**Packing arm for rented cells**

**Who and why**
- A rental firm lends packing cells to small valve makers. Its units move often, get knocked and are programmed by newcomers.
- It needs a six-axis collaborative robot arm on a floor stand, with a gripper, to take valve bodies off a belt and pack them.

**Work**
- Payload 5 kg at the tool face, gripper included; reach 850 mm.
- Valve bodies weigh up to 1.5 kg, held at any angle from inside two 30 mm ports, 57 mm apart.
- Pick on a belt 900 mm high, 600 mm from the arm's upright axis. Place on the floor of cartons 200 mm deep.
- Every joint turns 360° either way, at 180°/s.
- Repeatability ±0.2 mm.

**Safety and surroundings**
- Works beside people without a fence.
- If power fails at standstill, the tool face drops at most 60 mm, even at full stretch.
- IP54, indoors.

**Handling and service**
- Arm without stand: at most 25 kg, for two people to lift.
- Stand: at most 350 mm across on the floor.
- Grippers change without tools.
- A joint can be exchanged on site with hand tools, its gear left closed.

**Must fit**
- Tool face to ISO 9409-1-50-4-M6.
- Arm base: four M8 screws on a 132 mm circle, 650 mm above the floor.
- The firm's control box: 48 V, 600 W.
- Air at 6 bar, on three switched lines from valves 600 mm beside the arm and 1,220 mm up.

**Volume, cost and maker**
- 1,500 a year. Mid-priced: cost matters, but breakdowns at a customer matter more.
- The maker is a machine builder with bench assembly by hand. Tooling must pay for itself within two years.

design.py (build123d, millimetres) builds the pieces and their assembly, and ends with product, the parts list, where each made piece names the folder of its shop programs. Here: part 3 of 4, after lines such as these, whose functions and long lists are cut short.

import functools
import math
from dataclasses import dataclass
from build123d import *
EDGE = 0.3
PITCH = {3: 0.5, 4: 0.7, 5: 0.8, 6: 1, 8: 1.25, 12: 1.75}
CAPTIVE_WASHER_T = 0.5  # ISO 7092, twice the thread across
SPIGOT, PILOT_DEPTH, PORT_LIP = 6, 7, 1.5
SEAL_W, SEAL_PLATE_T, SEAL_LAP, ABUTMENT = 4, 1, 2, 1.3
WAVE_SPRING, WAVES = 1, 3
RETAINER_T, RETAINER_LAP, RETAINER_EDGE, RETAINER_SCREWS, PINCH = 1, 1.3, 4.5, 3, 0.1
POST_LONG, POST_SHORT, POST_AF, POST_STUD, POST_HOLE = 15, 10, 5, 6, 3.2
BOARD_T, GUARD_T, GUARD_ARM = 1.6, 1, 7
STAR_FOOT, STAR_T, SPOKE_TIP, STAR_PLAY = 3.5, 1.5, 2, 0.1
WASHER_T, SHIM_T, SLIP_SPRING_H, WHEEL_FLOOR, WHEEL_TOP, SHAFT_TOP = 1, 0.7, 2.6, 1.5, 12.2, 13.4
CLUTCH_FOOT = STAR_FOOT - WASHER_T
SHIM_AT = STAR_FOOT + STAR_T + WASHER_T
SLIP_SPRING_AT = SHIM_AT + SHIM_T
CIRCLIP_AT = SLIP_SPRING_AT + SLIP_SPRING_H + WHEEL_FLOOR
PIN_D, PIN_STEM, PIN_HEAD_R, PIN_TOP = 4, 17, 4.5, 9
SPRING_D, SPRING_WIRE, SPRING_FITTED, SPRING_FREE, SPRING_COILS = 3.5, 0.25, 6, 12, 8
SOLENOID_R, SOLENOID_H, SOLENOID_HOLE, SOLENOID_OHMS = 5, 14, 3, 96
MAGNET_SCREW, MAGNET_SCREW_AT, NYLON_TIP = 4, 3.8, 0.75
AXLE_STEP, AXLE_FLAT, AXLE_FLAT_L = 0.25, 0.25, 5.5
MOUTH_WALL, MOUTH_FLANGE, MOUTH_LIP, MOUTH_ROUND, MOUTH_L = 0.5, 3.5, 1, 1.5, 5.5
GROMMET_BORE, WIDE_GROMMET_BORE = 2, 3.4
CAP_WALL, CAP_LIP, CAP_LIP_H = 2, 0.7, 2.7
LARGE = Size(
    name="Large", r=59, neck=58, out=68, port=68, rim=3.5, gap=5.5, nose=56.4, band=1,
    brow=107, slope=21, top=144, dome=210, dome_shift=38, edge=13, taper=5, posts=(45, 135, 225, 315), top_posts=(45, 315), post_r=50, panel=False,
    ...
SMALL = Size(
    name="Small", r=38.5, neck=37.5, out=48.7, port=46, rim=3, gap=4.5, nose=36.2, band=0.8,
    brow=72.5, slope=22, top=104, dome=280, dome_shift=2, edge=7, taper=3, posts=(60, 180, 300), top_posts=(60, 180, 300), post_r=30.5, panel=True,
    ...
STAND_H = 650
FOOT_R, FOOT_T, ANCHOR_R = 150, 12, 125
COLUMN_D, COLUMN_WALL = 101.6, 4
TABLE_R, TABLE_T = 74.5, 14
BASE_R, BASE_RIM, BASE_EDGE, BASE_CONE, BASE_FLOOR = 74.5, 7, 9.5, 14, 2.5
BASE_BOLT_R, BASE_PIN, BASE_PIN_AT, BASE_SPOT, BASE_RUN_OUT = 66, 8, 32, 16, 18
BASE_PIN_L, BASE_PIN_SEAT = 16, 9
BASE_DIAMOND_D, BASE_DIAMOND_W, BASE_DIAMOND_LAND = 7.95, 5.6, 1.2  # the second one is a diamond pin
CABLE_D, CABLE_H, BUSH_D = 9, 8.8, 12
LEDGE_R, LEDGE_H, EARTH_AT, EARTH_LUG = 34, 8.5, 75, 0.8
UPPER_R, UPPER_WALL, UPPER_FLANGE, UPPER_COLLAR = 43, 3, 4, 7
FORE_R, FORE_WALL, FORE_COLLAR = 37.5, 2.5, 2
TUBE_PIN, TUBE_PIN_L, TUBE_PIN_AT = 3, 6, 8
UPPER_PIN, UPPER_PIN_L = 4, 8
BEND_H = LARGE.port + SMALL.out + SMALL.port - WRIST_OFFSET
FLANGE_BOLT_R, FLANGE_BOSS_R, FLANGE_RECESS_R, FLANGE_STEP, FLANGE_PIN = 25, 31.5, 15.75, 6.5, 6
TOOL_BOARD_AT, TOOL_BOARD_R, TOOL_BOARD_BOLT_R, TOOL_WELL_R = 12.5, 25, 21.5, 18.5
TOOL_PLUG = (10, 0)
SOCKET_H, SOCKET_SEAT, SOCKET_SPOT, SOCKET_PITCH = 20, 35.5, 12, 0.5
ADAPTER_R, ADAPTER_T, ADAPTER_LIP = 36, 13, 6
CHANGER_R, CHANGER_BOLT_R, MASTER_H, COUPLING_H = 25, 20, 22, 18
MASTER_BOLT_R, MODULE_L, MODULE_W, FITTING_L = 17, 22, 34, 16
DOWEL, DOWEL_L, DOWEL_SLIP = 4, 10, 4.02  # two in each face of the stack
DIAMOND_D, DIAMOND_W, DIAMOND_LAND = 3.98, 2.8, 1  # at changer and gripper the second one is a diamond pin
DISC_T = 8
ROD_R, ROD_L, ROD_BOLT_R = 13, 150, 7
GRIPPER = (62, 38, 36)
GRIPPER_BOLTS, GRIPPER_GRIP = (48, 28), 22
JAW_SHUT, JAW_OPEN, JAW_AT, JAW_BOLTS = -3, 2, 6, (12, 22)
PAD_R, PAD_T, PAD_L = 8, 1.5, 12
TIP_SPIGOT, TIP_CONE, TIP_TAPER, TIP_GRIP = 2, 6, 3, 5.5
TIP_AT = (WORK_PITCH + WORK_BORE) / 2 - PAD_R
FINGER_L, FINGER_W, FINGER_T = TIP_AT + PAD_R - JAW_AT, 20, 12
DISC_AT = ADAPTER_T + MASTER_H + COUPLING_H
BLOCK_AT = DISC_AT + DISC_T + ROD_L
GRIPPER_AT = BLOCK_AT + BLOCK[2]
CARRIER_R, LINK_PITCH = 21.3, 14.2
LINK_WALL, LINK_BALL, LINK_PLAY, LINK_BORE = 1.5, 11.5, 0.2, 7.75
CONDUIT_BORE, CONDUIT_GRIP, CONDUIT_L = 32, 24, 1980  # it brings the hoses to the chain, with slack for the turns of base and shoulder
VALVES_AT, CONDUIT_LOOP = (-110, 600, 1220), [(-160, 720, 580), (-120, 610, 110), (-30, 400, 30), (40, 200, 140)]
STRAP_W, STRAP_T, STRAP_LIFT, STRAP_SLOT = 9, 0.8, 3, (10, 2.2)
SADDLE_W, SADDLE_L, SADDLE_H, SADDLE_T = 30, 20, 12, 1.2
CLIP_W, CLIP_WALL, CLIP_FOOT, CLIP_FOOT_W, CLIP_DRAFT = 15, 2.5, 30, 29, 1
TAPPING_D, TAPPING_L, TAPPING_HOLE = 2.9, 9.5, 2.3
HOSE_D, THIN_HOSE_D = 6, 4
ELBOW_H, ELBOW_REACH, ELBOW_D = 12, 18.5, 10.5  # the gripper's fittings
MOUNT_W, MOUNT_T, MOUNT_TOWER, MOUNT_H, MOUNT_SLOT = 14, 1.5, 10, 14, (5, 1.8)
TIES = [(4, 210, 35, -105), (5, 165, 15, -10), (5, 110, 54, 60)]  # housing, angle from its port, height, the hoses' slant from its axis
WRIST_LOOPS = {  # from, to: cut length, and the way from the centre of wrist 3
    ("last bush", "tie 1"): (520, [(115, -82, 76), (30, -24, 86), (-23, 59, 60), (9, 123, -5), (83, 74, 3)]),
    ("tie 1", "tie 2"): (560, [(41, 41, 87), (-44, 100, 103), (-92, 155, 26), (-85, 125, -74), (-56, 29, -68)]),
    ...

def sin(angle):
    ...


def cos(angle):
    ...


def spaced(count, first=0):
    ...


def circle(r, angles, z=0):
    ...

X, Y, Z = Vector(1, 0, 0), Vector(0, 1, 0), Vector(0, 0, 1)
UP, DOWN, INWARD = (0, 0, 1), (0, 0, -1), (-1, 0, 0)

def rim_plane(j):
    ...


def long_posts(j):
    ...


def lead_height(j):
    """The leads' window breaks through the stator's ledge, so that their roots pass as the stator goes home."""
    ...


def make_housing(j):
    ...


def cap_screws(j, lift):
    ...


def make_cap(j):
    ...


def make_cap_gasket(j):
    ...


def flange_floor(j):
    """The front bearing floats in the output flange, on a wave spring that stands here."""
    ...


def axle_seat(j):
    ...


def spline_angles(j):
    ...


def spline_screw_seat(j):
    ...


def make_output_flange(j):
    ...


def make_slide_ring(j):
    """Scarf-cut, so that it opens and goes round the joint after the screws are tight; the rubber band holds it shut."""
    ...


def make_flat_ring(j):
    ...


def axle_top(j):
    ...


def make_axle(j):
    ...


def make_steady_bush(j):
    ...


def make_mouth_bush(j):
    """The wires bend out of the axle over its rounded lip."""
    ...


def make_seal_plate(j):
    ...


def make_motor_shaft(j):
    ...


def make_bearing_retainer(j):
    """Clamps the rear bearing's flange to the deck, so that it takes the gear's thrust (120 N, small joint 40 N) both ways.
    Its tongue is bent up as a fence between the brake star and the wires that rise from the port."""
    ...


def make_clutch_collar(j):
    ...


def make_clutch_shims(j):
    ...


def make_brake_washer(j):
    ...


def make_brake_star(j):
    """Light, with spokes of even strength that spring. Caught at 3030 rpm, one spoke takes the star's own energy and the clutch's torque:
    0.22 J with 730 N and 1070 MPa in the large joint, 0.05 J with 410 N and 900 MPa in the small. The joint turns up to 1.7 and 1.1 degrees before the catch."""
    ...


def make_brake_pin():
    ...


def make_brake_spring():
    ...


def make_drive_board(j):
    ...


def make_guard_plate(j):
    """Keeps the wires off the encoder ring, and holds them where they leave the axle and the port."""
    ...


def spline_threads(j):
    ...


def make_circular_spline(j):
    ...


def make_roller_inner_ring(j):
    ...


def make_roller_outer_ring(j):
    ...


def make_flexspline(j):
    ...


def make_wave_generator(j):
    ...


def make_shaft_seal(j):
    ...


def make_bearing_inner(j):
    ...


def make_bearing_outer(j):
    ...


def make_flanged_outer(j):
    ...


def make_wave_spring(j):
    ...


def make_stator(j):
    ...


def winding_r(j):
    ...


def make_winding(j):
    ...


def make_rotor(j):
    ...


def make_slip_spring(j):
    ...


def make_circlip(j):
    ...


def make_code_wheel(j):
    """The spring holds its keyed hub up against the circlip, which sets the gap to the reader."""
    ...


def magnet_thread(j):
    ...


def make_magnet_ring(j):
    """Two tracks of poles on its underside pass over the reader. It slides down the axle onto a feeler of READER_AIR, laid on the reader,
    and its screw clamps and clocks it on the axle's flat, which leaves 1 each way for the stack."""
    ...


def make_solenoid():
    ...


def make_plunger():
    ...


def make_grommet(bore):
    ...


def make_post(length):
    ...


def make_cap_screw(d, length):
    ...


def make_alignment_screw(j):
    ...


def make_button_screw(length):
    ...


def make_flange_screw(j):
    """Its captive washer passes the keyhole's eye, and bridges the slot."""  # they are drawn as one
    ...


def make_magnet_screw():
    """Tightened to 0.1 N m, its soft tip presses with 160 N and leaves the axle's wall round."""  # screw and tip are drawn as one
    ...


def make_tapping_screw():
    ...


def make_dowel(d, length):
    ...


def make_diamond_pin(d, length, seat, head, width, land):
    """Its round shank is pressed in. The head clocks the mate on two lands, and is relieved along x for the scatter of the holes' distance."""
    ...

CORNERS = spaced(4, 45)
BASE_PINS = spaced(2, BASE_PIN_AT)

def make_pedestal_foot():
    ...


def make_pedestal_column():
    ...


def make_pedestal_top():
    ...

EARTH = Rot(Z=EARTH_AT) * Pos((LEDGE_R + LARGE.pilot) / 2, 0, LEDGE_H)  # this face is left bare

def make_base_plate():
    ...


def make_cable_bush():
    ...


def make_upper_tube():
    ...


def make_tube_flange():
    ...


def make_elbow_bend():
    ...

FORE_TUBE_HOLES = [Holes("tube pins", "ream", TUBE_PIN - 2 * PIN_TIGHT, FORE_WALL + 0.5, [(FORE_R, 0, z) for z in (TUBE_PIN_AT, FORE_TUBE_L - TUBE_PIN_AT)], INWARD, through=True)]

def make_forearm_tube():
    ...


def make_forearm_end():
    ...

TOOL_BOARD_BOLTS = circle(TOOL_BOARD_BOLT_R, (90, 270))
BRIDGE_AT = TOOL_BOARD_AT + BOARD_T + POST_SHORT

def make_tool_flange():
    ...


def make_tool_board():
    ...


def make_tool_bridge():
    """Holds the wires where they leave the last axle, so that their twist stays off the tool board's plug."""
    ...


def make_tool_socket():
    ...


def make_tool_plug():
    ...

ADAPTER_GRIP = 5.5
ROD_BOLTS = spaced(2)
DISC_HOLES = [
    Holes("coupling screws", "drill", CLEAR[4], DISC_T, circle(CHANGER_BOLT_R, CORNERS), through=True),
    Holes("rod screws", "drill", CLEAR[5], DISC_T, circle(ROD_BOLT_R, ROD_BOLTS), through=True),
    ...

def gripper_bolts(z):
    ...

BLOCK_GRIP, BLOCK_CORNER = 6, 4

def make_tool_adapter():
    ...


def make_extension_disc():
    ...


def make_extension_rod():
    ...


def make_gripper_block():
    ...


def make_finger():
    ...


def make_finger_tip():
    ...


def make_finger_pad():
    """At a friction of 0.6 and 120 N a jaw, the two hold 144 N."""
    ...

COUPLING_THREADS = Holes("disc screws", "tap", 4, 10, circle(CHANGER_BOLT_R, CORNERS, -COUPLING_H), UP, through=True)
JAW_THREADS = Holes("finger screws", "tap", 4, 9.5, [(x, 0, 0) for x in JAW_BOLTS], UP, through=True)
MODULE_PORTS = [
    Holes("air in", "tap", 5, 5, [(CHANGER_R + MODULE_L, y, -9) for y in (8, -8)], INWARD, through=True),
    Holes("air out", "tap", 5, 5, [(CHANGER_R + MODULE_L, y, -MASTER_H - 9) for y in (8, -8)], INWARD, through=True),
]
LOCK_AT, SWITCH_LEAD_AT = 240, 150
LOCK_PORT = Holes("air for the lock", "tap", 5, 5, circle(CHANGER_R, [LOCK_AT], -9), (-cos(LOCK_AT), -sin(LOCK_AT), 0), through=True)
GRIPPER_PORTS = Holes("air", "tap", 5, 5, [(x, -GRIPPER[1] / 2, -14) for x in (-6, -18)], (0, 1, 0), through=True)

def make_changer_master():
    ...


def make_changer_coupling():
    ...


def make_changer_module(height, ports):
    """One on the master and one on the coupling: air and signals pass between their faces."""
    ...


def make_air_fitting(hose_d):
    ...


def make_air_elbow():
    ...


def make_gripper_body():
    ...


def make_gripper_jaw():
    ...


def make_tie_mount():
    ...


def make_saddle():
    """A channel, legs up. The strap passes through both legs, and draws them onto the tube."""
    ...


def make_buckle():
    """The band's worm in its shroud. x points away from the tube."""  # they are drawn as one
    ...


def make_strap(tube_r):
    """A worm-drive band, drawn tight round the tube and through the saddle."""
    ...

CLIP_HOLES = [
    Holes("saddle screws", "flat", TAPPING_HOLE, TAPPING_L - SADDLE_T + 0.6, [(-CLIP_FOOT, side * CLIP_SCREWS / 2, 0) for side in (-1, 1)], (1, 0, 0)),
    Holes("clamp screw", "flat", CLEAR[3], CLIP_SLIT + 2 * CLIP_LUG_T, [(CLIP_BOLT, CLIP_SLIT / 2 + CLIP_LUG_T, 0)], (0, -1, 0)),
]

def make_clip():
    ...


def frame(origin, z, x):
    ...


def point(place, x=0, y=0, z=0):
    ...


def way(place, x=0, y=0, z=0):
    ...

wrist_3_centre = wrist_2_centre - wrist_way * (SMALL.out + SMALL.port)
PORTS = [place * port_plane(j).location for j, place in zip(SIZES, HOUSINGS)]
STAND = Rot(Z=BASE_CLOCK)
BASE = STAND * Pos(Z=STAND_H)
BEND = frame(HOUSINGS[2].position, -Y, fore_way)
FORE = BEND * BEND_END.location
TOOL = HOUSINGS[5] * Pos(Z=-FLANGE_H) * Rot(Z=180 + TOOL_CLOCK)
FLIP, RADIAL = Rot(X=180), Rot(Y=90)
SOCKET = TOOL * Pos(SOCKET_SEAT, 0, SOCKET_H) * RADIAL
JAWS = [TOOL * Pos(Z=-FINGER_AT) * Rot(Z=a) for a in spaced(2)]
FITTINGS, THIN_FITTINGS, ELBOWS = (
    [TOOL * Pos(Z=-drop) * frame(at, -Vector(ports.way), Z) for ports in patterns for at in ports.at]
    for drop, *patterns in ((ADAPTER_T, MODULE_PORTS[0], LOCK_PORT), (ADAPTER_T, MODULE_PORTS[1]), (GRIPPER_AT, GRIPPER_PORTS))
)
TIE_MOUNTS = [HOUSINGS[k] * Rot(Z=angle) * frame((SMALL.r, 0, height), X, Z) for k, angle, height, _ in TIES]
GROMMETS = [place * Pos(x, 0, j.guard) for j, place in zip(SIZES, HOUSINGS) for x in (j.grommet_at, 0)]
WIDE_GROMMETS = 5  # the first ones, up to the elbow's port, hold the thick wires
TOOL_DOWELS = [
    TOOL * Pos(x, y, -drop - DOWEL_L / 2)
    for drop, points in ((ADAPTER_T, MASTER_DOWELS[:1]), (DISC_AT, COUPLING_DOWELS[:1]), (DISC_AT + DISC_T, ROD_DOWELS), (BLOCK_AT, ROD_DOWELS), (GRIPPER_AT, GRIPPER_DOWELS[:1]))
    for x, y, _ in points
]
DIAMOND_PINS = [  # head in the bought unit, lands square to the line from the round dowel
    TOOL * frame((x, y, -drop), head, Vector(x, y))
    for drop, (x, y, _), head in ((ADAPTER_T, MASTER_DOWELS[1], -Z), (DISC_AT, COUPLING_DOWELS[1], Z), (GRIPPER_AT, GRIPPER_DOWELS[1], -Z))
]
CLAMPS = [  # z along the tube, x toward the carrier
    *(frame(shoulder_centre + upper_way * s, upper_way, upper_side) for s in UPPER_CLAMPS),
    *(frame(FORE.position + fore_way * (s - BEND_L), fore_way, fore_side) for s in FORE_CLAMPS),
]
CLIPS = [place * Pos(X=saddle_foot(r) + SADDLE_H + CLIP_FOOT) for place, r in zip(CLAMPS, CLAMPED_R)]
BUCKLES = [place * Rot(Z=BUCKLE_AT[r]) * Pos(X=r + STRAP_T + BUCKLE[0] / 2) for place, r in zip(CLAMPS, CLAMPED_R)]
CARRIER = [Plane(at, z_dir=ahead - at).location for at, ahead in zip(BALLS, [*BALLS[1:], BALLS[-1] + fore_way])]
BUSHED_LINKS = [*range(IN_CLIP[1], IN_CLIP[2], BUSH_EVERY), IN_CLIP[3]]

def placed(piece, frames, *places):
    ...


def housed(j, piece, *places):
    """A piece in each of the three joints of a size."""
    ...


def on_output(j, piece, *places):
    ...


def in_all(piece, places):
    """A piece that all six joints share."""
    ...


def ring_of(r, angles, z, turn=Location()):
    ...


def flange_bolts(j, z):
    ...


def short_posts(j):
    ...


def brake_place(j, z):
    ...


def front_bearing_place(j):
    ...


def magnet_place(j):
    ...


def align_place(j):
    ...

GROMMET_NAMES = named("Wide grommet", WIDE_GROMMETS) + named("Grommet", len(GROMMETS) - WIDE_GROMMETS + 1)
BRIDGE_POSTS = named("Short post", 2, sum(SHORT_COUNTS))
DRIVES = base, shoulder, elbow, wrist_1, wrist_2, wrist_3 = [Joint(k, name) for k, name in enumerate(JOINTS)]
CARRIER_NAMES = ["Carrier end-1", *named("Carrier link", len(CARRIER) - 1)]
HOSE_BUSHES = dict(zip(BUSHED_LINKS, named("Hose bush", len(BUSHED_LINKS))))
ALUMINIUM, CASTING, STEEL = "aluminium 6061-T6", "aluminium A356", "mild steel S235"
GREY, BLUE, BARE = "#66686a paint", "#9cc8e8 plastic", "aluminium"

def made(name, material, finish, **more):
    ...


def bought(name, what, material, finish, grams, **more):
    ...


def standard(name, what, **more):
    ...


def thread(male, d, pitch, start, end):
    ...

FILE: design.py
def tapped(*patterns):
    return [{"male": False, "d": holes.d, "pitch": holes.pitch, "from": list(at), "to": list(Vector(at) + Vector(holes.way) * holes.depth)} for holes in patterns for at in holes.at]


def spring_piece(name, sizes, height):
    r, width, strip, turns, free, newtons = sizes
    kind = f"nested wave spring of {turns} turns," if turns > 1 else "wave spring washer"
    grams = round(0.00785 * math.pi * (2 * r - width) * width * strip * turns, 1)
    return bought(name, f"{kind} {2 * r:g} x {2 * (r - width):g} x {strip}, {WAVES} waves, {free} high when free, {newtons} N at {height}", "spring steel", "bright steel", grams, flexible=True)


def joint_pieces(j, gear_grams, motor_grams, motor_rating, bearing, flanged):
    n, mouth = j.name, 2 * j.axle[0]
    gear = f"strain wave gear, hat type with hollow shaft and crossed roller bearing, size {j.gear}, 100 to 1, {j.rated} N m average, {j.peak} N m peak"
    motor = f"frameless torque motor {2 * j.stator_r:g} x {j.stack}, bore {2 * j.rotor_r:g}, 48 V, 3100 rpm, {motor_rating}"
    return {
        **made(f"{n} housing", CASTING, GREY),
        **made(f"{n} cap", "PP", BLUE),
        **made(f"{n} cap gasket", "foam", "black rubber"),  # closed-cell EPDM
        **made(f"{n} output flange", "aluminium 7075-T6", BARE),
        **made(f"{n} slide ring", "PTFE", "grey plastic", flexible=True),
        **bought(f"{n} flat ring", f"flat NBR band, {j.band:g} thick and {1.94 * (j.nose + j.band):.0f} inside when free", "rubber NBR", "black rubber", round(3 * j.band * j.r / LARGE.r, 1)),  # drawn stretched by 3%
        **made(f"{n} axle", ALUMINIUM, BARE),
        **made(f"{n} steady bush", "acetal (POM)", "white plastic"),
        **bought(f"{n} mouth bush", f"flanged plain bush {mouth:g} x {mouth + 2 * MOUTH_WALL:g} x {MOUTH_L}, flange {mouth + 2 * MOUTH_FLANGE:g}, plastic, with a rounded mouth", "acetal (POM)", "white plastic", round(mouth / 24, 1)),
        **made(f"{n} seal plate", ALUMINIUM, BARE),
        **bought(f"{n} shaft seal", f"radial shaft seal {2 * j.wave_r} x {2 * j.seal_r} x {SEAL_W}", "rubber NBR", "black rubber", j.seal_r // 6),
        **made(f"{n} motor shaft", "steel C45", "blackened steel"),
        **made(f"{n} bearing retainer", "galvanised steel DX51D", "zinc steel"),
        **made(f"{n} clutch collar", "free-cutting steel 11SMnPb30", "blackened steel"),
        **made(f"{n} brake washer", "phosphor bronze", "bronze"),
        **made(f"{n} brake star", "spring steel", "blackened steel"),
        **made(f"{n} drive board", "FR4", "green"),
        **made(f"{n} guard plate", "aluminium 5052-H32", BARE),
        **bought(f"{n} circular spline", gear, "ductile iron", "grey steel", round(0.11 * gear_grams)),
        **bought(f"{n} roller inner ring", gear, "bearing steel", "bright steel", round(0.25 * gear_grams), threads=tapped(spline_threads(j))),
        **bought(f"{n} roller outer ring", gear, "bearing steel", "grey steel", round(0.32 * gear_grams)),
        **bought(f"{n} flexspline", gear, "alloy steel", "bright steel", round(0.1 * gear_grams)),
        **bought(f"{n} wave generator", gear, "alloy steel", "bright steel", round(0.22 * gear_grams)),
        **bought(f"{n} stator", motor, "laminated silicon steel", "steel", round(0.5 * motor_grams)),
        **bought(f"{n} winding", motor, "copper, potted", "copper", round(0.11 * motor_grams)),
        **bought(f"{n} rotor", motor, "steel ring with neodymium magnets", "nickel", round(0.28 * motor_grams)),
        f"{n} bearing inner ring": bearing,
        f"{n} bearing outer ring": bearing,
        f"{n} flanged bearing inner ring": flanged,
        f"{n} flanged bearing outer ring": flanged,
        **spring_piece(f"{n} wave spring", j.wave_spring, WAVE_SPRING),
        **spring_piece(f"{n} slip spring", j.slip_spring, SLIP_SPRING_H),
        **bought(f"{n} clutch shims", f"pack of shim rings {2 * j.tip:g} x {2 * j.slip_spring[0]:g}, DIN 988, picked to the slip torque, {SHIM_T} as drawn", "steel", "bright steel", round(j.tip**2 / 60, 1)),
        **bought(f"{n} circlip", f"shaft circlip DIN 471 {2 * j.tip:g} x {j.circlip[0]}", "spring steel", "blackened steel", round(j.tip**2 / 80, 1), flexible=True),
        **bought(f"{n} code wheel", f"reflective encoder code wheel {2 * j.wheel_r} with index, on a keyed hub", "stainless steel 304", "chrome", round(j.wheel_r**2 / 45)),
        **bought(f"{n} magnet ring", f"axial magnetic code disc {2 * j.magnet_r} on a hub, nonius tracks of {j.pole_pairs} and {j.pole_pairs - 1} pole pairs, poles 1.28",
                 "aluminium, steel backing and bonded ferrite", "black", round(0.6 * j.magnet_r), threads=tapped(magnet_thread(j))),
        **standard(f"{n} gear screw", f"ISO4762 M{j.screw}x{j.gear_length}"),
        **standard(f"{n} spline screw", f"ISO4762 M{j.screw}x{j.gear_length}"),
        **bought(f"{n} flange screw", f"hexagon head screw M{j.screw} x {j.bolt_length}, 8.8, with a captive hardened washer {2 * j.screw} x {CAPTIVE_WASHER_T}", "steel", "zinc steel", round(j.screw**3 / 32, 1),
                 threads=[thread(True, j.screw, PITCH[j.screw], 0, CAPTIVE_WASHER_T - j.bolt_length)]),
        **bought(f"{n} alignment screw", f"hexalobular socket head screw ISO 14579, M3 x {j.align_length}, 8.8", "steel", "zinc steel", 1, threads=[thread(True, 3, PITCH[3], 0, -j.align_length)]),
    }


def post_piece(name, length):
    threads = [thread(True, 3, PITCH[3], 0, -POST_STUD), thread(False, 3, PITCH[3], length, length - POST_STUD - 1)]
    return bought(name, f"hexagon standoff M3 x {length}, male and female", "brass", "nickel", length / 6, threads=threads)


def ball_bearing(what, ring_grams):
    return {"bought": f"sealed ball bearing {what}, clearance C3", "material": "bearing steel", "finish": "steel", "grams": ring_grams}


def pieces():
    solenoid = f"tubular push solenoid 6 V 0.4 W, 10 x 14, {SOLENOID_OHMS} ohm, with solder pins; starts its stroke of 3 with 1.5 N on a pulse of 48 V, holds with 1.5 N"
    chain = f"multi-axis energy chain of ball links, {2 * CARRIER_R:.0f} across, pitch {LINK_PITCH}, with an end piece for conduit"
    strap = f"worm-drive band clamp {STRAP_W} wide, 70 to 90, black coated, with a shrouded buckle"
    stud = [thread(True, 5, PITCH[5], 0, -4)]
    changer = "robot tool changer 50, 16 kg, with air and signal modules"
    gripper = "parallel gripper, air cylinder with rack and pinion, stroke 5 mm a jaw, 120 N a jaw at 6 bar, with springs that keep 30 N a jaw outward without air, and position switch"
    return {
        **joint_pieces(LARGE, 1440, 700, "1.5 N m, 4 N m peak", ball_bearing("6807, 35 x 47 x 7", 14), ball_bearing("F6807, 35 x 47 x 7, flange 50 x 1.5", 15)),
        **joint_pieces(SMALL, 450, 117, "0.25 N m, 0.7 N m peak", ball_bearing("6803, 17 x 26 x 5", 4), ball_bearing("F6803, 17 x 26 x 5, flange 28 x 1.1", 4)),
        **standard("Retainer screw", "ISO7380 M3x6"),
        **made("Brake pin", "steel C45", "blackened steel"),
        **made("Brake spring", "stainless steel 304", "stainless steel"),
        **bought("Solenoid", solenoid, "steel", "zinc steel", 7),
        **bought("Solenoid plunger", solenoid, "steel", "steel", 1),
        **post_piece("Long post", POST_LONG),
        **post_piece("Short post", POST_SHORT),
        **bought("Grommet", f"split rubber grommet for a 6 mm hole, bore {GROMMET_BORE}", "rubber", "black rubber", 0.2),
        **bought("Wide grommet", f"split rubber grommet for a 6 mm hole, bore {WIDE_GROMMET_BORE}", "rubber", "black rubber", 0.2),
        **bought("Magnet screw", f"nylon-tipped socket set screw M3 x {MAGNET_SCREW}", "steel", "blackened steel", 0.1, threads=[thread(True, 3, PITCH[3], 0, NYLON_TIP - MAGNET_SCREW)]),
        **standard("Cap screw", "ISO7380 M3x8", finish="zinc steel"),
        **made("Pedestal foot", STEEL, "#77776f paint"),
        **made("Pedestal column", STEEL, "#77776f paint"),
        **made("Pedestal top", STEEL, "#77776f paint"),
        **made("Base plate", ALUMINIUM, BARE),
        **standard("Base bolt", "ISO4762 M8x20", finish="zinc steel"),
        **standard("Base pin", f"ISO2338 {BASE_PIN}x{BASE_PIN_L}"),
        **bought("Base diamond pin", f"diamond locating pin {BASE_PIN} p6 x {BASE_PIN_L}, hardened and ground, head {BASE_DIAMOND_D} with lands of {BASE_DIAMOND_LAND}", "steel", "bright steel", 5),
        **standard("Earth screw", "ISO4762 M4x8", finish="zinc steel"),
        **bought("Cable bush", "rubber strain relief bush 12 for a 9 mm cable", "rubber", "black rubber", 1),
        **made("Upper tube", "aluminium 6063-T6", BARE),
        **made("Tube flange", ALUMINIUM, BARE),
        **standard("Tube screw", "ISO4762 M4x10", finish="zinc steel"),
        **standard("Upper tube pin", f"ISO2338 {UPPER_PIN}x{UPPER_PIN_L}"),
        **made("Elbow bend", CASTING, GREY),
        **made("Forearm tube", "aluminium 6063-T6", BARE),
        **made("Forearm end", "aluminium 7075-T6", BARE),
        **standard("Tube pin", f"ISO2338 {TUBE_PIN}x{TUBE_PIN_L}"),
        **made("Tool flange", ALUMINIUM, BARE),
        **made("Tool board", "FR4", "green"),
        **made("Tool bridge", "aluminium 5052-H32", BARE),
        **standard("Tool board screw", "ISO7380 M3x6"),
        **bought("Tool socket", "M8 panel connector, 8 pins, with leads", "brass", "nickel", 5, threads=[thread(True, 8, SOCKET_PITCH, 0, -7), thread(True, 8, 1, 9, 3)]),
        **bought("Tool plug", "M8 cable plug, 8 pins, moulded", "TPU", "black plastic", 6, threads=[thread(False, 8, 1, 0, 6)]),
        **standard("Tool pin", f"ISO2338 {FLANGE_PIN}x12"),
        **made("Tool adapter", ALUMINIUM, BARE),
        **standard("Adapter screw", "ISO4762 M6x12"),
        **bought("Changer master", changer, "aluminium", "#d9822b paint", 110, threads=tapped(LOCK_PORT)),
        **bought("Changer coupling", changer, "aluminium", "#d9822b paint", 80, threads=tapped(COUPLING_THREADS)),
        **bought("Changer module", changer, "aluminium", "black plastic", 30, threads=tapped(MODULE_PORTS[0])),
        **bought("Coupling module", changer, "aluminium", "black plastic", 25, threads=tapped(MODULE_PORTS[1])),
        **made("Extension disc", ALUMINIUM, BARE),
        **made("Extension rod", ALUMINIUM, BARE),
        **made("Gripper block", ALUMINIUM, BARE),
        **made("Finger", ALUMINIUM, BARE),
        **made("Finger tip", ALUMINIUM, BARE),
        **bought("Finger pad", f"NBR sleeve {2 * PAD_R} x {2 * (PAD_R - PAD_T):g} x {PAD_L}, 70 Shore A", "rubber NBR", "black rubber", 1),
        **bought("Gripper body", gripper, "aluminium", "black paint", 220, threads=tapped(GRIPPER_PORTS)),
        **bought("Gripper jaw", gripper, "steel", "blackened steel", 35, threads=tapped(JAW_THREADS)),
        **bought("Air fitting", f"push-in fitting M5 for {HOSE_D} mm hose", "brass", "nickel", 4, threads=stud),
        **bought("Thin air fitting", f"push-in fitting M5 for {THIN_HOSE_D} mm hose", "brass", "nickel", 3, threads=stud),
        **bought("Air elbow", f"push-in swivel elbow fitting M5 for {THIN_HOSE_D} mm hose", "PBT and brass", "black plastic", 4, threads=stud),
        **bought("Tie mount", f"four-way cable tie stand-off {MOUNT_H} high with a hollow base, to be bonded to a pipe", "PA6", "black plastic", 1.6),
        **standard("Tool screw", "ISO4762 M4x16", finish="zinc steel"),
        **standard("Rod screw", "ISO4762 M5x16"),
        **standard("Gripper screw", "ISO4762 M4x30"),
        **standard("Tool dowel", f"ISO2338 {DOWEL}x{DOWEL_L}"),
        **bought("Diamond pin", f"diamond locating pin {DOWEL} p6 x {DOWEL_L}, hardened and ground, head {DIAMOND_D} with lands of {DIAMOND_LAND}", "steel", "bright steel", 0.8),
        **bought("Carrier link", chain, "PA6", "black plastic", 7.5),
        **bought("Carrier end", chain, "PA6", "black plastic", 20),
        **bought("Hose bush", f"split rubber strain relief bush {2 * LINK_BORE} for three {HOSE_D} mm hoses", "rubber", "black rubber", 0.7),
        **bought("Upper strap", strap, "stainless steel 304", "black paint", 17, flexible=True),
        **bought("Forearm strap", strap, "stainless steel 304", "black paint", 15, flexible=True),
        **bought("Strap buckle", strap, "stainless steel 304", "black paint", 10),
        **made("Clamp saddle", "stainless steel 304", "stainless steel"),
        **made("Carrier clip", "PA6", "black plastic"),
        **standard("Saddle screw", f"TAPPING {TAPPING_D}x{TAPPING_L}", finish="zinc steel"),
        **standard("Clamp screw", "ISO4762 M3x14", finish="blackened steel"),
        **standard("Clamp nut", "ISO10511 M3", finish="blackened steel"),
    }


# Wiring. The control box, with the teach pendant's stop button, and the cell's valves stand apart and are left out.
#   48 V, 12.5 A   from the control box, which limits the current, burns braking energy in its resistor and biases the RS-485 pair. It plans moves within these 600 W.
#                  Rail and pair pass from board to board; the elbow's board fuses the wrists at 5 A, and that of wrist 3 the tool board at 1 A.
#                  A stop slows the motors, then cuts the rail. Outside 40 to 53 V each board shorts its motor's leads and drops its brake by itself.
#   Brakes         each solenoid is soldered to its board and switched there, from the rail: 0.5 A for 50 ms pushes the pin clear, against the spring's 0.37 N (0.9 N with a hot coil at 40 V).
#                  Chopped to a mean of 6 V, 63 mA and 0.4 W, it holds against 0.75 N and runs 30 K warm. The second controller cuts a pulse that lasts over 0.1 s.
#   12 V, 0.3 A    made on each drive board, for the gate drivers. It lasts until the rail has fallen to 16 V.
#   5 V, 3.3 V     0.1 A each, made on each board, for its controllers and for the readers of code wheel and magnet ring, which sit on the board.
#   0, 12 or 24 V  0.6 A, made on the tool board for the tool socket alone.
#   Earth          comes with the base cable to a screw in the base plate. The screen is earthed in the control box.
#   Each motor has its three-phase bridge on its joint's board, and three leads to it: 8.7 A rms at rated torque and 12 A at peak in the large joints, 1.5 and 3.8 A in the small.
#   A joint's full turn falls on the coil in its axle: 148 mm of AWG20 in base and shoulder, 132 of AWG22 in the elbow, 108 of AWG24 in wrists 1 and 2, and 106 of AWG26 in wrist 3.
#   That is 2440, 2730, 3330 and 3410 degrees a metre, where these wires bear 2550, 2990, 3440 and 3950.
#   Each board stores its joint's whole turns when the brake falls in; the magnet ring gives the angle within the turn, and the code wheel's index refines it.

AXLE_SIDE, PORT_SIDE = 0, 1
PLUGS = {AXLE_SIDE: ("J3", "J4"), PORT_SIDE: ("J1", "J2")}  # power, bus

FUSED_PLUGS = ("J6", "J4")
LOOP_H = 11  # of the wires over the guard plate
COIL_POINTS = 8  # a turn
RAIL_WIRES = 2  # of AWG20 for each pole, soldered into one cup, where the full rail is twisted
LOOPS = {  # cut lengths to the plugs
    "Large": {"J1": 35, "J2": 70, "J3": 55, "J4": 55, "J5": 78, "J6": 55},
    "Small": {"J1": 30, "J2": 60, "J3": 40, "J4": 40, "J5": 60, "J6": 40},
}
CORES = [("GND", "power", 1, "black"), ("+48V", "power", 2, "red"), ("BUS_A", "bus", 1, "white"), ("BUS_B", "bus", 2, "black")]
SOCKET_CORES = dict(zip("AI2 AI3 DI1 DI0 +24V DO1 DO0 GND".split(), "white brown green yellow grey pink blue red".split()))
RAIL_AMPS, TOOL_AMPS = 12.5, 0.6
LEAD_D, SWITCH_LEAD_D = 5, 3
AIR_LINES, HOSE_BORES = ("open", "shut", "lock"), {HOSE_D: 4, THIN_HOSE_D: 2.5}
ROD_TAPES = (100, 160)  # below the tool face
MODULE_TAPES = [(44, -12, -THIN_HOSE_D / 2 - 0.1), (36, -(MODULE_W + THIN_HOSE_D) / 2 - 0.1, THIN_HOSE_D / 2)]  # under and behind the coupling's module


def under_cap(drive, side, tag):
    """One end of a link: the grommet in the guard plate, and a loop to each of its two plugs.
    A wrist's axle is too narrow for them: the crimped contacts are drawn through it, and then clicked into their housings.
    That link stays with its wrist, whose exchange takes only the far plugs, back through the next joint's port."""
    j, place = drive.j, drive.place
    start = j.grommet_at * side
    ends, runs = {}, []
    for kind, ref in zip(("power", "bus"), FUSED_PLUGS if side == AXLE_SIDE and drive in (elbow, wrist_3) else PLUGS[side]):
        x, y = j.plugs[ref]
        ends[f"{tag} {kind}"] = {"board": drive.one("drive board"), "ref": ref, "keyed": "like plugs carry the same nets", "fitted_in_place": j is SMALL and side == AXLE_SIDE}
        via = [tag, LOOPS[j.name][ref], point(place, (start + x) / 2, y / 2, j.guard + LOOP_H), f"{tag} {kind}"]
        runs.append({"via": via, "cover": "twisted"} if kind == "bus" else via)  # the bus pair is twisted from plug to plug, and drawn so only here
    return ends, {tag: {"by": drive.grommets[side], "at": point(place, start, 0, j.guard + GUARD_T / 2), "along": drive.up}}, runs


def drawn_up(drive, tag):
    """The end of a link that is laid before its joint comes, and is drawn up through the axle."""
    ends, holds, runs = under_cap(drive, AXLE_SIDE, tag)
    for later in (*ends.values(), *holds.values()):
        later["after"] = drive.one("flat ring")
    return ends, holds, runs


def to_mouth(drive, side):
    """The way from a grommet out of the joint: behind the fence and through the port, or down the axle.
    There the wires are wound to a slack coil, which takes the joint's turns."""
    j = drive.j
    if side == AXLE_SIDE:
        count, top, foot = COIL_POINTS * j.coil_turns, axle_top(j) - j.axle[0], j.axle[0] - SPIGOT
        coil = [circle(j.coil_r, [360 * k / COIL_POINTS], top + (foot - top) * k / count)[0] for k in range(count + 1)]
        return [point(drive.place, *at) for at in (*coil, (0, 0, -SPIGOT - MOUTH_LIP))]
    return [point(drive.place, x, 0, z) for x, z in ((j.grommet_at + 1, j.board), (j.grommet_at + 2, j.deck + STAR_FOOT), (j.pot + 6, j.out + 8))]


def conductors(amps, share):
    """Number, net, plug, pin, colour and current of each wire; a pole of the rail is shared by `share` of them."""
    rows = [(*core, amps / share if core[1] == "power" else 0.05) for core in CORES for _ in range(share if core[1] == "power" else 1)]
    return [(k, *row) for k, row in enumerate(rows, 1)]


def cores(gauge, amps, first, second, share=1):
    return [[net, first(k, kind, pin), second(k, kind, pin), f"AWG{gauge if kind == 'power' else 26} PTFE flex {colour}", current]
            for k, net, kind, pin, colour, current in conductors(amps, share)]


def from_fuse(wires):
    return [[net.replace("+48V", "FUSED>+48V"), *rest] for net, *rest in wires]


def on_plugs(tag):
    return lambda k, kind, pin: f"{tag} {kind}.{pin}"


def in_a_row(end):
    return lambda k, kind, pin: f"{end}.{k}"


def link(first, first_side, second, second_side, length, gauge, amps, between=(), share=1):
    (ends, holds, runs), (far_ends, far_holds, far_runs) = under_cap(first, first_side, "near"), under_cap(second, second_side, "far")
    trunk = ["near", length, *to_mouth(first, first_side), *between, *to_mouth(second, second_side)[::-1], "far"]
    if first_side == second_side:  # no joint lies between
        trunk = {"via": trunk, "cover": "twisted"}
    wires = cores(gauge, amps, on_plugs("near"), on_plugs("far"), share)
    return {"name": f"Link from {first.name} to {second.name}", "after": second.one("flat ring") if second is shoulder else f"@{second.group}",
            "ends": ends | far_ends, "holds": holds | far_holds, "runs": [*runs, trunk, *far_runs], "wires": from_fuse(wires) if first is elbow else wires}


def base_cable():
    ends, holds, runs = drawn_up(base, "far")
    out, lug = way(BASE, x=1), BASE * EARTH
    ends |= {"box": {"on": "Pedestal foot-1", "by": "open", "at": point(STAND, FOOT_R + 6, 16, FOOT_T + CABLE_D / 2 + 0.5), "out": way(STAND, x=-1)},
             "strip": {"on": "Base plate-1", "by": "strip", "at": point(BASE, 28, 0, CABLE_H), "along": out},
             "earth": {"on": "Earth screw-1", "by": "ring M4", "at": point(lug), "out": way(lug, x=-1), "row": UP}}
    holds["bush"] = {"by": "Cable bush-1", "at": point(BASE, 53, 0, CABLE_H), "along": out}
    beside_column = COLUMN_D / 2 + CABLE_D / 2 + 0.2
    holds["tape"] = {"by": "tape", "on": "Pedestal column-1", "at": point(STAND, *circle(beside_column, [5], STAND_H - 260)[0]), "along": UP}
    in_base = [point(BASE, *at) for at in circle(13, (-45, -130, -215), CABLE_H)]
    runs += [["box", 435, point(STAND, beside_column + 10, 10, 80), "tape", 310, point(BASE, BASE_R + 12, 20, -110), point(BASE, BASE_R + 24, 20, -25), "bush"],
             ["bush", 25, "strip"], ["strip", 45, point(BASE, 8, 8, CABLE_H), "earth"], ["strip", 235, *in_base, *to_mouth(base, AXLE_SIDE)[::-1], "far"]]
    in_jacket = [[net, str(k), str(k), colour if kind == "power" else f"{colour} 0.14 mm2", current] for k, net, kind, _, colour, current in conductors(RAIL_AMPS, RAIL_WIRES)]
    earth = str(len(in_jacket) + 1)
    cable = {"kind": "4x0.5 + 2x0.14 + 1x1.5 PTFE white screened robot cable", "d": CABLE_D, "from": "box", "to": "strip", "cores": [*in_jacket, ["PE", earth, earth, "green-yellow 1.5 mm2", 0]]}
    wires = [*cores(20, RAIL_AMPS, in_a_row("strip"), on_plugs("far"), RAIL_WIRES), ["PE", f"strip.{earth}", "earth.1", "AWG16 PTFE flex green-yellow"]]
    return {"name": "Base cable", "after": "Earth screw-1", "ends": ends, "holds": holds, "runs": runs, "cables": [cable], "wires": wires}


def tool_link():
    ends, holds, runs = drawn_up(wrist_3, "near")
    ends["tool"] = {"board": "Tool board-1", "ref": "J1"}
    holds["bridge"] = {"by": GROMMET_NAMES[-1], "at": point(TOOL, z=BRIDGE_AT + GUARD_T / 2), "along": wrist_3.up, "after": GROMMET_NAMES[-1]}
    runs.append(["near", 108, *to_mouth(wrist_3, AXLE_SIDE), "bridge", 14, "tool"])
    return {"name": "Link from wrist 3 to the tool board", "after": BRIDGE_POSTS[0], "ends": ends, "holds": holds, "runs": runs,
            "wires": from_fuse(cores(26, 0.4, on_plugs("near"), in_a_row("tool")))}


def socket_leads():
    ends = {"socket": {"on": "Tool socket-1", "by": "lead", "at": point(SOCKET, z=-7), "out": way(SOCKET, z=-1), "row": way(SOCKET, y=1), "pitch": 0.7},
            "board": {"board": "Tool board-1", "ref": "J2"}}
    return {"name": "Leads of the tool socket", "after": "Tool board screw-1", "ends": ends, "runs": [["socket", 24, point(TOOL, TOOL_PLUG[0] + 5, 0, SOCKET_H + 4), "board"]],
            "wires": [[net, f"socket.{k}", f"board.{k}", f"AWG30 PTFE {colour}", 0.01 if k < 5 else TOOL_AMPS] for k, (net, colour) in enumerate(SOCKET_CORES.items(), 1)]}


def motor_leads(drive):
    j, place, large = drive.j, drive.place, drive.j is LARGE
    root, rise = math.sqrt(winding_r(j) ** 2 - j.lead_y**2), j.fence + RETAINER_T + 2.3
    ends = {"motor": {"on": drive.many("winding", 2)[1], "by": "lead", "at": point(place, root, j.lead_y, lead_height(j)), "out": way(place, x=1), "row": way(place, y=1), "pitch": 1.7 if large else 1},
            "board": {"board": drive.one("drive board"), "ref": "J5", "fitted_in_place": True}}
    path = [point(place, rise, j.lead_y, z) for z in (j.deck, j.guard + (8 if large else 0))]
    return {"name": f"Motor leads of {drive.name}", "after": drive.middle_posts[0], "ends": ends, "runs": [["motor", LOOPS[j.name]["J5"], *path, "board"]],
            "wires": [[net, f"motor.{k}", f"board.{k}", f"AWG{18 if large else 24} PTFE {colour}", 8.7 if large else 1.5] for k, (net, colour) in enumerate(zip("UVW", ("red", "white", "black")), 1)]}


def hose_end(fitting, place):
    return {"on": fitting, "by": "fitting", "at": point(place, z=FITTING_L), "out": way(place, z=1)}


def hose(start, end, d):
    return {"kind": f"black PU hose {d}x{HOSE_BORES[d]}", "d": d, "from": start, "to": end}


def tool_supply():
    """Three hoses, two for the gripper and one for the changer's lock, hang from the cell's valves in a conduit, rise through the carrier's balls, and loop from its end round the wrist.
    They are gripped on both sides of the elbow and of each wrist joint."""
    cup, seat = -CONDUIT_GRIP / 2, LINK_PITCH - 3
    ends = {"valves": {"by": "open", "at": VALVES_AT, "out": DOWN}}
    ends |= {name: hose_end(f"Air fitting-{k + 1}", FITTINGS[k]) for k, name in enumerate(AIR_LINES)}
    holds = {"carrier": {"by": CARRIER_NAMES[0], "at": point(CARRIER[0], z=cup), "along": way(CARRIER[0], z=1)}}
    inside, last, start = ["carrier"], 0, cup
    for n, k in enumerate(BUSHED_LINKS, 1):
        bush = "last bush" if k == BUSHED_LINKS[-1] else f"bush {n}"
        holds[bush] = {"by": HOSE_BUSHES[k], "at": point(CARRIER[k], z=seat), "along": way(CARRIER[k], z=1)}
        inside += [round((k - last) * LINK_PITCH + seat - start), *(point(place) for place in CARRIER[last + 2:k:2]), bush]
        last, start = k, seat
    for n, (place, (*_, slant)) in enumerate(zip(TIE_MOUNTS, TIES), 1):
        holds[f"tie {n}"] = {"tie": f"Tie mount-{n}", "at": point(place, z=MOUNT_H + HOSE_D + EDGE), "along": way(place, cos(slant), sin(slant))}
    loops = [[first, length, *(point(Pos(wrist_3_centre), *at) for at in path), second] for (first, second), (length, path) in WRIST_LOOPS.items()]
    runs = [{"via": ["valves", CONDUIT_L, *CONDUIT_LOOP, "carrier"], "cover": f"conduit {CONDUIT_BORE}"}, inside, *loops]
    return {"name": "Tool supply", "ends": ends, "holds": holds, "runs": runs, "cables": [hose("valves", name, HOSE_D) for name in AIR_LINES]}


def tool_lead():
    ends = {"plug": {"on": "Tool socket-1", "drawn": "Tool plug-1", "by": "M8 8", "at": point(SOCKET, z=31), "out": way(SOCKET, z=1)},
            "module": {"on": "Changer module-1", "by": "mould", "at": point(TOOL, CHANGER_R + MODULE_L, 0, -ADAPTER_T - MASTER_H + 4.5), "out": way(TOOL, x=1)}}
    return {"name": "Tool lead", "ends": ends, "runs": [["plug", 168, point(TOOL, 126, 0, -8), "module"]], "cables": [{"kind": "8x0.14 black sensor cable", "d": LEAD_D, "from": "plug", "to": "module", "amps": TOOL_AMPS}]}


def on_rod(angles, d):
    """Two turns of tape hold a line to the back of the rod."""
    return {f"tape {n}": {"by": "tape", "on": "Extension rod-1", "at": point(TOOL, *circle(ROD_R + d / 2 + 0.1, [angle], -drop)[0]), "along": wrist_3.down}
            for n, (angle, drop) in enumerate(zip(angles, ROD_TAPES), 1)}


def gripper_hose(k):
    """It turns back behind the changer's module, and follows the rod down to the gripper."""
    mouth = ELBOWS[k] * Pos(ELBOW_REACH, 0, ELBOW_H)
    ends = {"changer": hose_end(f"Thin air fitting-{k + 1}", THIN_FITTINGS[k]), "gripper": {"on": f"Air elbow-{k + 1}", "by": "fitting", "at": point(mouth), "out": way(mouth, x=1)}}
    holds = {"tape": {"by": "tape", "on": "Coupling module-1", "at": point(TOOL * Pos(Z=-DISC_AT), *MODULE_TAPES[k]), "along": way(TOOL, x=-1)},
             **on_rod((280 - 20 * k, 245 - 20 * k), THIN_HOSE_D)}
    run = ["changer", 56 + 7 * k, point(TOOL, 74, -2 - 15 * k, 5 - DISC_AT), "tape", 70, "tape 1", 60.8, "tape 2", 70 + 2 * k, "gripper"]
    return {"name": f"Gripper hose {k + 1}", "ends": ends, "holds": holds, "runs": [run], "cables": [hose("changer", "gripper", THIN_HOSE_D)]}


def switch_lead():
    out = TOOL * Rot(Z=SWITCH_LEAD_AT)
    ends = {"changer": {"on": "Changer coupling-1", "by": "mould", "at": point(out, CHANGER_R, 0, COUPLING_H / 2 - DISC_AT), "out": way(out, x=1)},
            "switch": {"on": "Gripper body-1", "by": "lead", "at": point(TOOL, -26, -GRIPPER[1] / 2, -GRIPPER_AT - 6), "out": way(TOOL, y=-1)}}
    return {"name": "Lead of the gripper's switch", "ends": ends, "holds": on_rod((200, 180), SWITCH_LEAD_D), "runs": [["changer", 74, "tape 1", 60.4, "tape 2", 95, "switch"]],
            "cables": [{"kind": "3x0.14 black sensor cable", "d": SWITCH_LEAD_D, "from": "changer", "to": "switch", "amps": 0.02}]}


def harnesses():
    through_bend = [point(BEND, 20, 0, BEND_H - 10), point(FORE), point(PORTS[3])]
    return [
        *(motor_leads(drive) for drive in DRIVES),
        base_cable(),
        link(base, PORT_SIDE, shoulder, AXLE_SIDE, 210, 20, RAIL_AMPS, share=RAIL_WIRES),
        link(shoulder, PORT_SIDE, elbow, PORT_SIDE, 390, 16, RAIL_AMPS, [point(PORTS[1]), point(PORTS[2])]),
        link(elbow, AXLE_SIDE, wrist_1, PORT_SIDE, 595, 22, 4.2, through_bend),
        link(wrist_1, AXLE_SIDE, wrist_2, PORT_SIDE, 155, 24, 2.9),
        link(wrist_2, AXLE_SIDE, wrist_3, PORT_SIDE, 155, 24, 1.7),
        tool_link(), socket_leads(), tool_lead(), tool_supply(), gripper_hose(0), gripper_hose(1), switch_lead(),
    ]


if __name__ == "__main__":
    assembly = Compound(children=[
        STAND * make_pedestal_foot(),  # Pedestal foot-1
        STAND * Pos(Z=FOOT_T) * make_pedestal_column(),  # Pedestal column-1
        BASE * Pos(Z=-TABLE_T) * make_pedestal_top(),  # Pedestal top-1
        BASE * make_base_plate(),  # Base plate-1
        BASE * Pos(LARGE.pilot - 1, 0, CABLE_H) * RADIAL * make_cable_bush(),  # Cable bush-1
        *placed(make_cap_screw(8, 20), [BASE], *ring_of(BASE_BOLT_R, CORNERS, BASE_RIM)),  # Base bolt
        BASE * Rot(Z=BASE_PINS[0]) * Pos(BASE_BOLT_R, 0, -BASE_PIN_SEAT) * make_dowel(BASE_PIN, BASE_PIN_L),  # Base pin-1
        BASE * Rot(Z=BASE_PINS[1]) * Pos(X=BASE_BOLT_R) * make_diamond_pin(BASE_PIN, BASE_PIN_L, BASE_PIN_SEAT, BASE_DIAMOND_D, BASE_DIAMOND_W, BASE_DIAMOND_LAND),  # Base diamond pin-1
        BASE * EARTH * Pos(Z=EARTH_LUG) * make_cap_screw(4, 8),  # Earth screw-1
        *housed(LARGE, make_housing(LARGE)),  # Large housing
        *housed(LARGE, make_cap(LARGE)),  # Large cap
        *housed(LARGE, make_cap_gasket(LARGE), rim_plane(LARGE).location),  # Large cap gasket
        *housed(LARGE, make_slide_ring(LARGE)),  # Large slide ring
        *housed(LARGE, make_flat_ring(LARGE)),  # Large flat ring
        *housed(LARGE, make_flexspline(LARGE)),  # Large flexspline
        *housed(LARGE, make_roller_outer_ring(LARGE)),  # Large roller outer ring
        *housed(LARGE, make_cap_screw(LARGE.screw, LARGE.gear_length), *ring_of(LARGE.gear_bolt_r, spline_angles(LARGE), LARGE.race_foot, FLIP)),  # Large gear screw
        *housed(LARGE, make_wave_generator(LARGE)),  # Large wave generator
        *housed(LARGE, make_seal_plate(LARGE)),  # Large seal plate
        *housed(LARGE, make_shaft_seal(LARGE)),  # Large shaft seal
        *housed(LARGE, make_motor_shaft(LARGE)),  # Large motor shaft
        *housed(LARGE, make_stator(LARGE)),  # Large stator
        *housed(LARGE, make_winding(LARGE), Pos(Z=LARGE.coil_foot), Pos(Z=LARGE.stack_top)),  # Large winding
        *housed(LARGE, make_rotor(LARGE)),  # Large rotor
        *housed(LARGE, make_bearing_inner(LARGE), front_bearing_place(LARGE)),  # Large bearing inner ring
        *housed(LARGE, make_bearing_outer(LARGE), front_bearing_place(LARGE)),  # Large bearing outer ring
        *housed(LARGE, make_wave_spring(LARGE), Pos(Z=flange_floor(LARGE))),  # Large wave spring
        *housed(LARGE, make_bearing_inner(LARGE), Pos(Z=LARGE.rear_bearing)),  # Large flanged bearing inner ring
        *housed(LARGE, make_flanged_outer(LARGE), Pos(Z=LARGE.rear_bearing)),  # Large flanged bearing outer ring
        *housed(LARGE, make_bearing_retainer(LARGE), Pos(Z=LARGE.deck + PINCH)),  # Large bearing retainer
        *housed(LARGE, make_clutch_collar(LARGE), Pos(Z=LARGE.deck)),  # Large clutch collar
        *housed(LARGE, make_brake_washer(LARGE), Pos(Z=LARGE.deck + CLUTCH_FOOT), Pos(Z=LARGE.deck + STAR_FOOT + STAR_T)),  # Large brake washer
        *housed(LARGE, make_brake_star(LARGE), Pos(Z=LARGE.deck + STAR_FOOT)),  # Large brake star
        *housed(LARGE, make_clutch_shims(LARGE), Pos(Z=LARGE.deck + SHIM_AT)),  # Large clutch shims
        *housed(LARGE, make_slip_spring(LARGE), Pos(Z=LARGE.deck + SLIP_SPRING_AT)),  # Large slip spring
        *housed(LARGE, make_circlip(LARGE), Pos(Z=LARGE.deck + CIRCLIP_AT)),  # Large circlip
        *housed(LARGE, make_code_wheel(LARGE), Pos(Z=LARGE.deck)),  # Large code wheel
        *housed(LARGE, make_drive_board(LARGE), Pos(Z=LARGE.board)),  # Large drive board
        *housed(LARGE, make_guard_plate(LARGE), Pos(Z=LARGE.guard)),  # Large guard plate
        *on_output(LARGE, make_output_flange(LARGE)),  # Large output flange
        *on_output(LARGE, make_circular_spline(LARGE)),  # Large circular spline
        *on_output(LARGE, make_roller_inner_ring(LARGE)),  # Large roller inner ring
        *on_output(LARGE, make_cap_screw(LARGE.screw, LARGE.gear_length), *ring_of(LARGE.spline_bolt_r, spline_angles(LARGE), spline_screw_seat(LARGE), FLIP)),  # Large spline screw
        *housed(LARGE, make_axle(LARGE)),  # Large axle
        *housed(LARGE, make_mouth_bush(LARGE), Pos(Z=-SPIGOT)),  # Large mouth bush
        *housed(LARGE, make_steady_bush(LARGE), Pos(Z=LARGE.board + BOARD_T)),  # Large steady bush
        *housed(LARGE, make_magnet_ring(LARGE), magnet_place(LARGE)),  # Large magnet ring
        *on_output(LARGE, make_flange_screw(LARGE), *flange_bolts(LARGE, LARGE.rim)),  # Large flange screw
        *on_output(LARGE, make_alignment_screw(LARGE), align_place(LARGE)),  # Large alignment screw
        *housed(SMALL, make_housing(SMALL)),  # Small housing
        *housed(SMALL, make_cap(SMALL)),  # Small cap
        *housed(SMALL, make_cap_gasket(SMALL), rim_plane(SMALL).location),  # Small cap gasket
        *housed(SMALL, make_slide_ring(SMALL)),  # Small slide ring
        *housed(SMALL, make_flat_ring(SMALL)),  # Small flat ring
        *housed(SMALL, make_flexspline(SMALL)),  # Small flexspline
        *housed(SMALL, make_roller_outer_ring(SMALL)),  # Small roller outer ring
        *housed(SMALL, make_cap_screw(SMALL.screw, SMALL.gear_length), *ring_of(SMALL.gear_bolt_r, spline_angles(SMALL), SMALL.race_foot, FLIP)),  # Small gear screw
        *housed(SMALL, make_wave_generator(SMALL)),  # Small wave generator
        *housed(SMALL, make_seal_plate(SMALL)),  # Small seal plate
        *housed(SMALL, make_shaft_seal(SMALL)),  # Small shaft seal
        *housed(SMALL, make_motor_shaft(SMALL)),  # Small motor shaft
        *housed(SMALL, make_stator(SMALL)),  # Small stator
        *housed(SMALL, make_winding(SMALL), Pos(Z=SMALL.coil_foot), Pos(Z=SMALL.stack_top)),  # Small winding
        *housed(SMALL, make_rotor(SMALL)),  # Small rotor
        *housed(SMALL, make_bearing_inner(SMALL), front_bearing_place(SMALL)),  # Small bearing inner ring
        *housed(SMALL, make_bearing_outer(SMALL), front_bearing_place(SMALL)),  # Small bearing outer ring
        *housed(SMALL, make_wave_spring(SMALL), Pos(Z=flange_floor(SMALL))),  # Small wave spring
        *housed(SMALL, make_bearing_inner(SMALL), Pos(Z=SMALL.rear_bearing)),  # Small flanged bearing inner ring
        *housed(SMALL, make_flanged_outer(SMALL), Pos(Z=SMALL.rear_bearing)),  # Small flanged bearing outer ring
        *housed(SMALL, make_bearing_retainer(SMALL), Pos(Z=SMALL.deck + PINCH)),  # Small bearing retainer
        *housed(SMALL, make_clutch_collar(SMALL), Pos(Z=SMALL.deck)),  # Small clutch collar
        *housed(SMALL, make_brake_washer(SMALL), Pos(Z=SMALL.deck + CLUTCH_FOOT), Pos(Z=SMALL.deck + STAR_FOOT + STAR_T)),  # Small brake washer
        *housed(SMALL, make_brake_star(SMALL), Pos(Z=SMALL.deck + STAR_FOOT)),  # Small brake star
        *housed(SMALL, make_clutch_shims(SMALL), Pos(Z=SMALL.deck + SHIM_AT)),  # Small clutch shims
        *housed(SMALL, make_slip_spring(SMALL), Pos(Z=SMALL.deck + SLIP_SPRING_AT)),  # Small slip spring
        *housed(SMALL, make_circlip(SMALL), Pos(Z=SMALL.deck + CIRCLIP_AT)),  # Small circlip
        *housed(SMALL, make_code_wheel(SMALL), Pos(Z=SMALL.deck)),  # Small code wheel
        *housed(SMALL, make_drive_board(SMALL), Pos(Z=SMALL.board)),  # Small drive board
        *housed(SMALL, make_guard_plate(SMALL), Pos(Z=SMALL.guard)),  # Small guard plate
        *on_output(SMALL, make_output_flange(SMALL)),  # Small output flange
        *on_output(SMALL, make_circular_spline(SMALL)),  # Small circular spline
        *on_output(SMALL, make_roller_inner_ring(SMALL)),  # Small roller inner ring
        *on_output(SMALL, make_cap_screw(SMALL.screw, SMALL.gear_length), *ring_of(SMALL.spline_bolt_r, spline_angles(SMALL), spline_screw_seat(SMALL), FLIP)),  # Small spline screw
        *housed(SMALL, make_axle(SMALL)),  # Small axle
        *housed(SMALL, make_mouth_bush(SMALL), Pos(Z=-SPIGOT)),  # Small mouth bush
        *housed(SMALL, make_steady_bush(SMALL), Pos(Z=SMALL.board + BOARD_T)),  # Small steady bush
        *housed(SMALL, make_magnet_ring(SMALL), magnet_place(SMALL)),  # Small magnet ring
        *on_output(SMALL, make_flange_screw(SMALL), *flange_bolts(SMALL, SMALL.rim)),  # Small flange screw
        *on_output(SMALL, make_alignment_screw(SMALL), align_place(SMALL)),  # Small alignment screw
        *in_all(make_magnet_screw(), lambda j: [magnet_place(j) * Pos(axle_seat(j) - AXLE_FLAT + MAGNET_SCREW, 0, MAGNET_SCREW_AT) * RADIAL]),  # Magnet screw
        *in_all(make_button_screw(6), lambda j: ring_of(j.retainer_bolt_r, spaced(RETAINER_SCREWS), j.deck + PINCH + RETAINER_T)),  # Retainer screw
        *in_all(make_brake_pin(), lambda j: brake_place(j, j.deck)),  # Brake pin
        *in_all(make_brake_spring(), lambda j: brake_place(j, j.deck - PIN_STEM - SPRING_FITTED)),  # Brake spring
        *in_all(make_solenoid(), lambda j: brake_place(j, j.board + BOARD_T)),  # Solenoid
        *in_all(make_plunger(), lambda j: brake_place(j, j.board + BOARD_T)),  # Solenoid plunger
        *in_all(make_post(POST_LONG), lambda j: ring_of(j.post_r, long_posts(j), j.deck)),  # Long post
        *in_all(make_post(POST_SHORT), short_posts),  # Short post
        *placed(make_grommet(WIDE_GROMMET_BORE), GROMMETS[:WIDE_GROMMETS]),  # Wide grommet
        *placed(make_grommet(GROMMET_BORE), [*GROMMETS[WIDE_GROMMETS:], TOOL * Pos(Z=BRIDGE_AT)]),  # Grommet
        *in_all(make_button_screw(8), lambda j: map(Pos, cap_screws(j, CAP_WALL))),  # Cap screw
        PORTS[1] * Pos(Z=UPPER_COLLAR) * make_upper_tube(),  # Upper tube-1
        *placed(make_tube_flange(), PORTS[1:3]),  # Tube flange
        *placed(make_dowel(UPPER_PIN, UPPER_PIN_L), PORTS[1:3], Pos(UPPER_R - UPPER_PIN_L, 0, UPPER_COLLAR + TUBE_PIN_AT) * RADIAL),  # Upper tube pin
        *placed(make_cap_screw(4, 10), PORTS[1:3], *flange_bolts(LARGE, UPPER_FLANGE)),  # Tube screw
        *placed(make_alignment_screw(LARGE), PORTS[1:3], align_place(LARGE)),  # Large alignment screw
        BEND * make_elbow_bend(),  # Elbow bend-1

        FORE * make_forearm_tube(),  # Forearm tube-1
        PORTS[3] * make_forearm_end(),  # Forearm end-1
        *placed(make_dowel(TUBE_PIN, TUBE_PIN_L), [FORE], *(Pos(x - TUBE_PIN_L, y, z) * RADIAL for x, y, z in FORE_TUBE_HOLES[0].at)),  # Tube pin
        *placed(make_flange_screw(SMALL), [PORTS[3]], *flange_bolts(SMALL, SMALL.rim)),  # Small flange screw
        PORTS[3] * align_place(SMALL) * make_alignment_screw(SMALL),  # Small alignment screw-4
        PORTS[3] * make_slide_ring(SMALL),  # Small slide ring-4
        PORTS[3] * make_flat_ring(SMALL),  # Small flat ring-4
        TOOL * make_tool_flange(),  # Tool flange-1
        TOOL * Pos(Z=TOOL_BOARD_AT) * make_tool_board(),  # Tool board-1
        *placed(make_post(POST_SHORT), [TOOL * Pos(Z=TOOL_BOARD_AT + BOARD_T)], *map(Pos, TOOL_BOARD_BOLTS)),  # Short post
        TOOL * Pos(Z=BRIDGE_AT) * make_tool_bridge(),  # Tool bridge-1
        *placed(make_button_screw(6), [TOOL * Pos(Z=BRIDGE_AT + GUARD_T)], *map(Pos, TOOL_BOARD_BOLTS)),  # Tool board screw
        SOCKET * make_tool_socket(),  # Tool socket-1
        SOCKET * Pos(Z=3) * make_tool_plug(),  # Tool plug-1
        TOOL * Pos(FLANGE_BOLT_R, 0, FLANGE_STEP - 12) * make_dowel(FLANGE_PIN, 12),  # Tool pin-1
        TOOL * make_tool_adapter(),  # Tool adapter-1
        *placed(make_cap_screw(6, 12), [TOOL], *ring_of(FLANGE_BOLT_R, CORNERS, -ADAPTER_GRIP, FLIP)),  # Adapter screw
        TOOL * Pos(Z=-ADAPTER_T) * make_changer_master(),  # Changer master-1
        TOOL * Pos(Z=-ADAPTER_T - MASTER_H) * make_changer_coupling(),  # Changer coupling-1
        TOOL * Pos(Z=-ADAPTER_T) * make_changer_module(MASTER_H - 1, MODULE_PORTS[0]),  # Changer module-1
        TOOL * Pos(Z=-ADAPTER_T) * make_changer_module(1 - COUPLING_H, MODULE_PORTS[1]),  # Coupling module-1
        *placed(make_dowel(DOWEL, DOWEL_L), TOOL_DOWELS),  # Tool dowel
        *placed(make_diamond_pin(DOWEL, DOWEL_L, DOWEL_L / 2, DIAMOND_D, DIAMOND_W, DIAMOND_LAND), DIAMOND_PINS),  # Diamond pin
        TOOL * Pos(Z=-DISC_AT) * make_extension_disc(),  # Extension disc-1
        TOOL * Pos(Z=-DISC_AT - DISC_T) * make_extension_rod(),  # Extension rod-1
        TOOL * Pos(Z=-BLOCK_AT) * make_gripper_block(),  # Gripper block-1
        TOOL * Pos(Z=-GRIPPER_AT) * make_gripper_body(),  # Gripper body-1
        *placed(make_gripper_jaw(), JAWS),  # Gripper jaw
        *placed(make_finger(), JAWS),  # Finger
        *placed(make_finger_tip(), JAWS, Pos(TIP_AT, 0, -FINGER_T)),  # Finger tip
        *placed(make_finger_pad(), JAWS, Pos(TIP_AT, 0, -FINGER_T)),  # Finger pad
        *placed(make_air_fitting(HOSE_D), FITTINGS),  # Air fitting
        *placed(make_air_fitting(THIN_HOSE_D), THIN_FITTINGS),  # Thin air fitting
        *placed(make_air_elbow(), ELBOWS),  # Air elbow
        *placed(make_tie_mount(), TIE_MOUNTS),  # Tie mount
        *placed(make_cap_screw(4, 16), [TOOL], *ring_of(MASTER_BOLT_R, spaced(4), -ADAPTER_T - DISC_T - 1, FLIP)),  # Tool screw
        *placed(make_cap_screw(4, 16), [TOOL], *ring_of(CHANGER_BOLT_R, CORNERS, -DISC_AT - DISC_T, FLIP)),  # Tool screw
        *placed(make_cap_screw(4, 30), [TOOL], *(Pos(at) * FLIP for at in gripper_bolts(-GRIPPER_AT - GRIPPER_GRIP))),  # Gripper screw
        *placed(make_cap_screw(4, 16), JAWS, *(Pos(x, 0, -DISC_T) * FLIP for x in JAW_BOLTS)),  # Tool screw
        *placed(make_cap_screw(4, 16), JAWS, Pos(TIP_AT, 0, TIP_SPIGOT + TIP_GRIP - FINGER_T)),  # Tool screw
        *placed(make_cap_screw(5, 16), [TOOL], *ring_of(ROD_BOLT_R, ROD_BOLTS, -DISC_AT - DISC_HOLES[2].depth)),  # Rod screw
        *placed(make_cap_screw(5, 16), [TOOL], *ring_of(ROD_BOLT_R, ROD_BOLTS, -BLOCK_AT - BLOCK_GRIP, FLIP)),  # Rod screw
        *placed(make_strap(UPPER_R), CLAMPS[:2]),  # Upper strap
        *placed(make_strap(FORE_R), CLAMPS[2:]),  # Forearm strap
        *placed(make_buckle(), BUCKLES),  # Strap buckle
        *placed(make_saddle(), CLIPS, frame((-CLIP_FOOT, 0, 0), -X, Y)),  # Clamp saddle
        *placed(make_clip(), CLIPS),  # Carrier clip
        *placed(make_tapping_screw(), CLIPS, *(frame(Vector(at) - X * SADDLE_T, -X, Y) for at in CLIP_HOLES[0].at)),  # Saddle screw
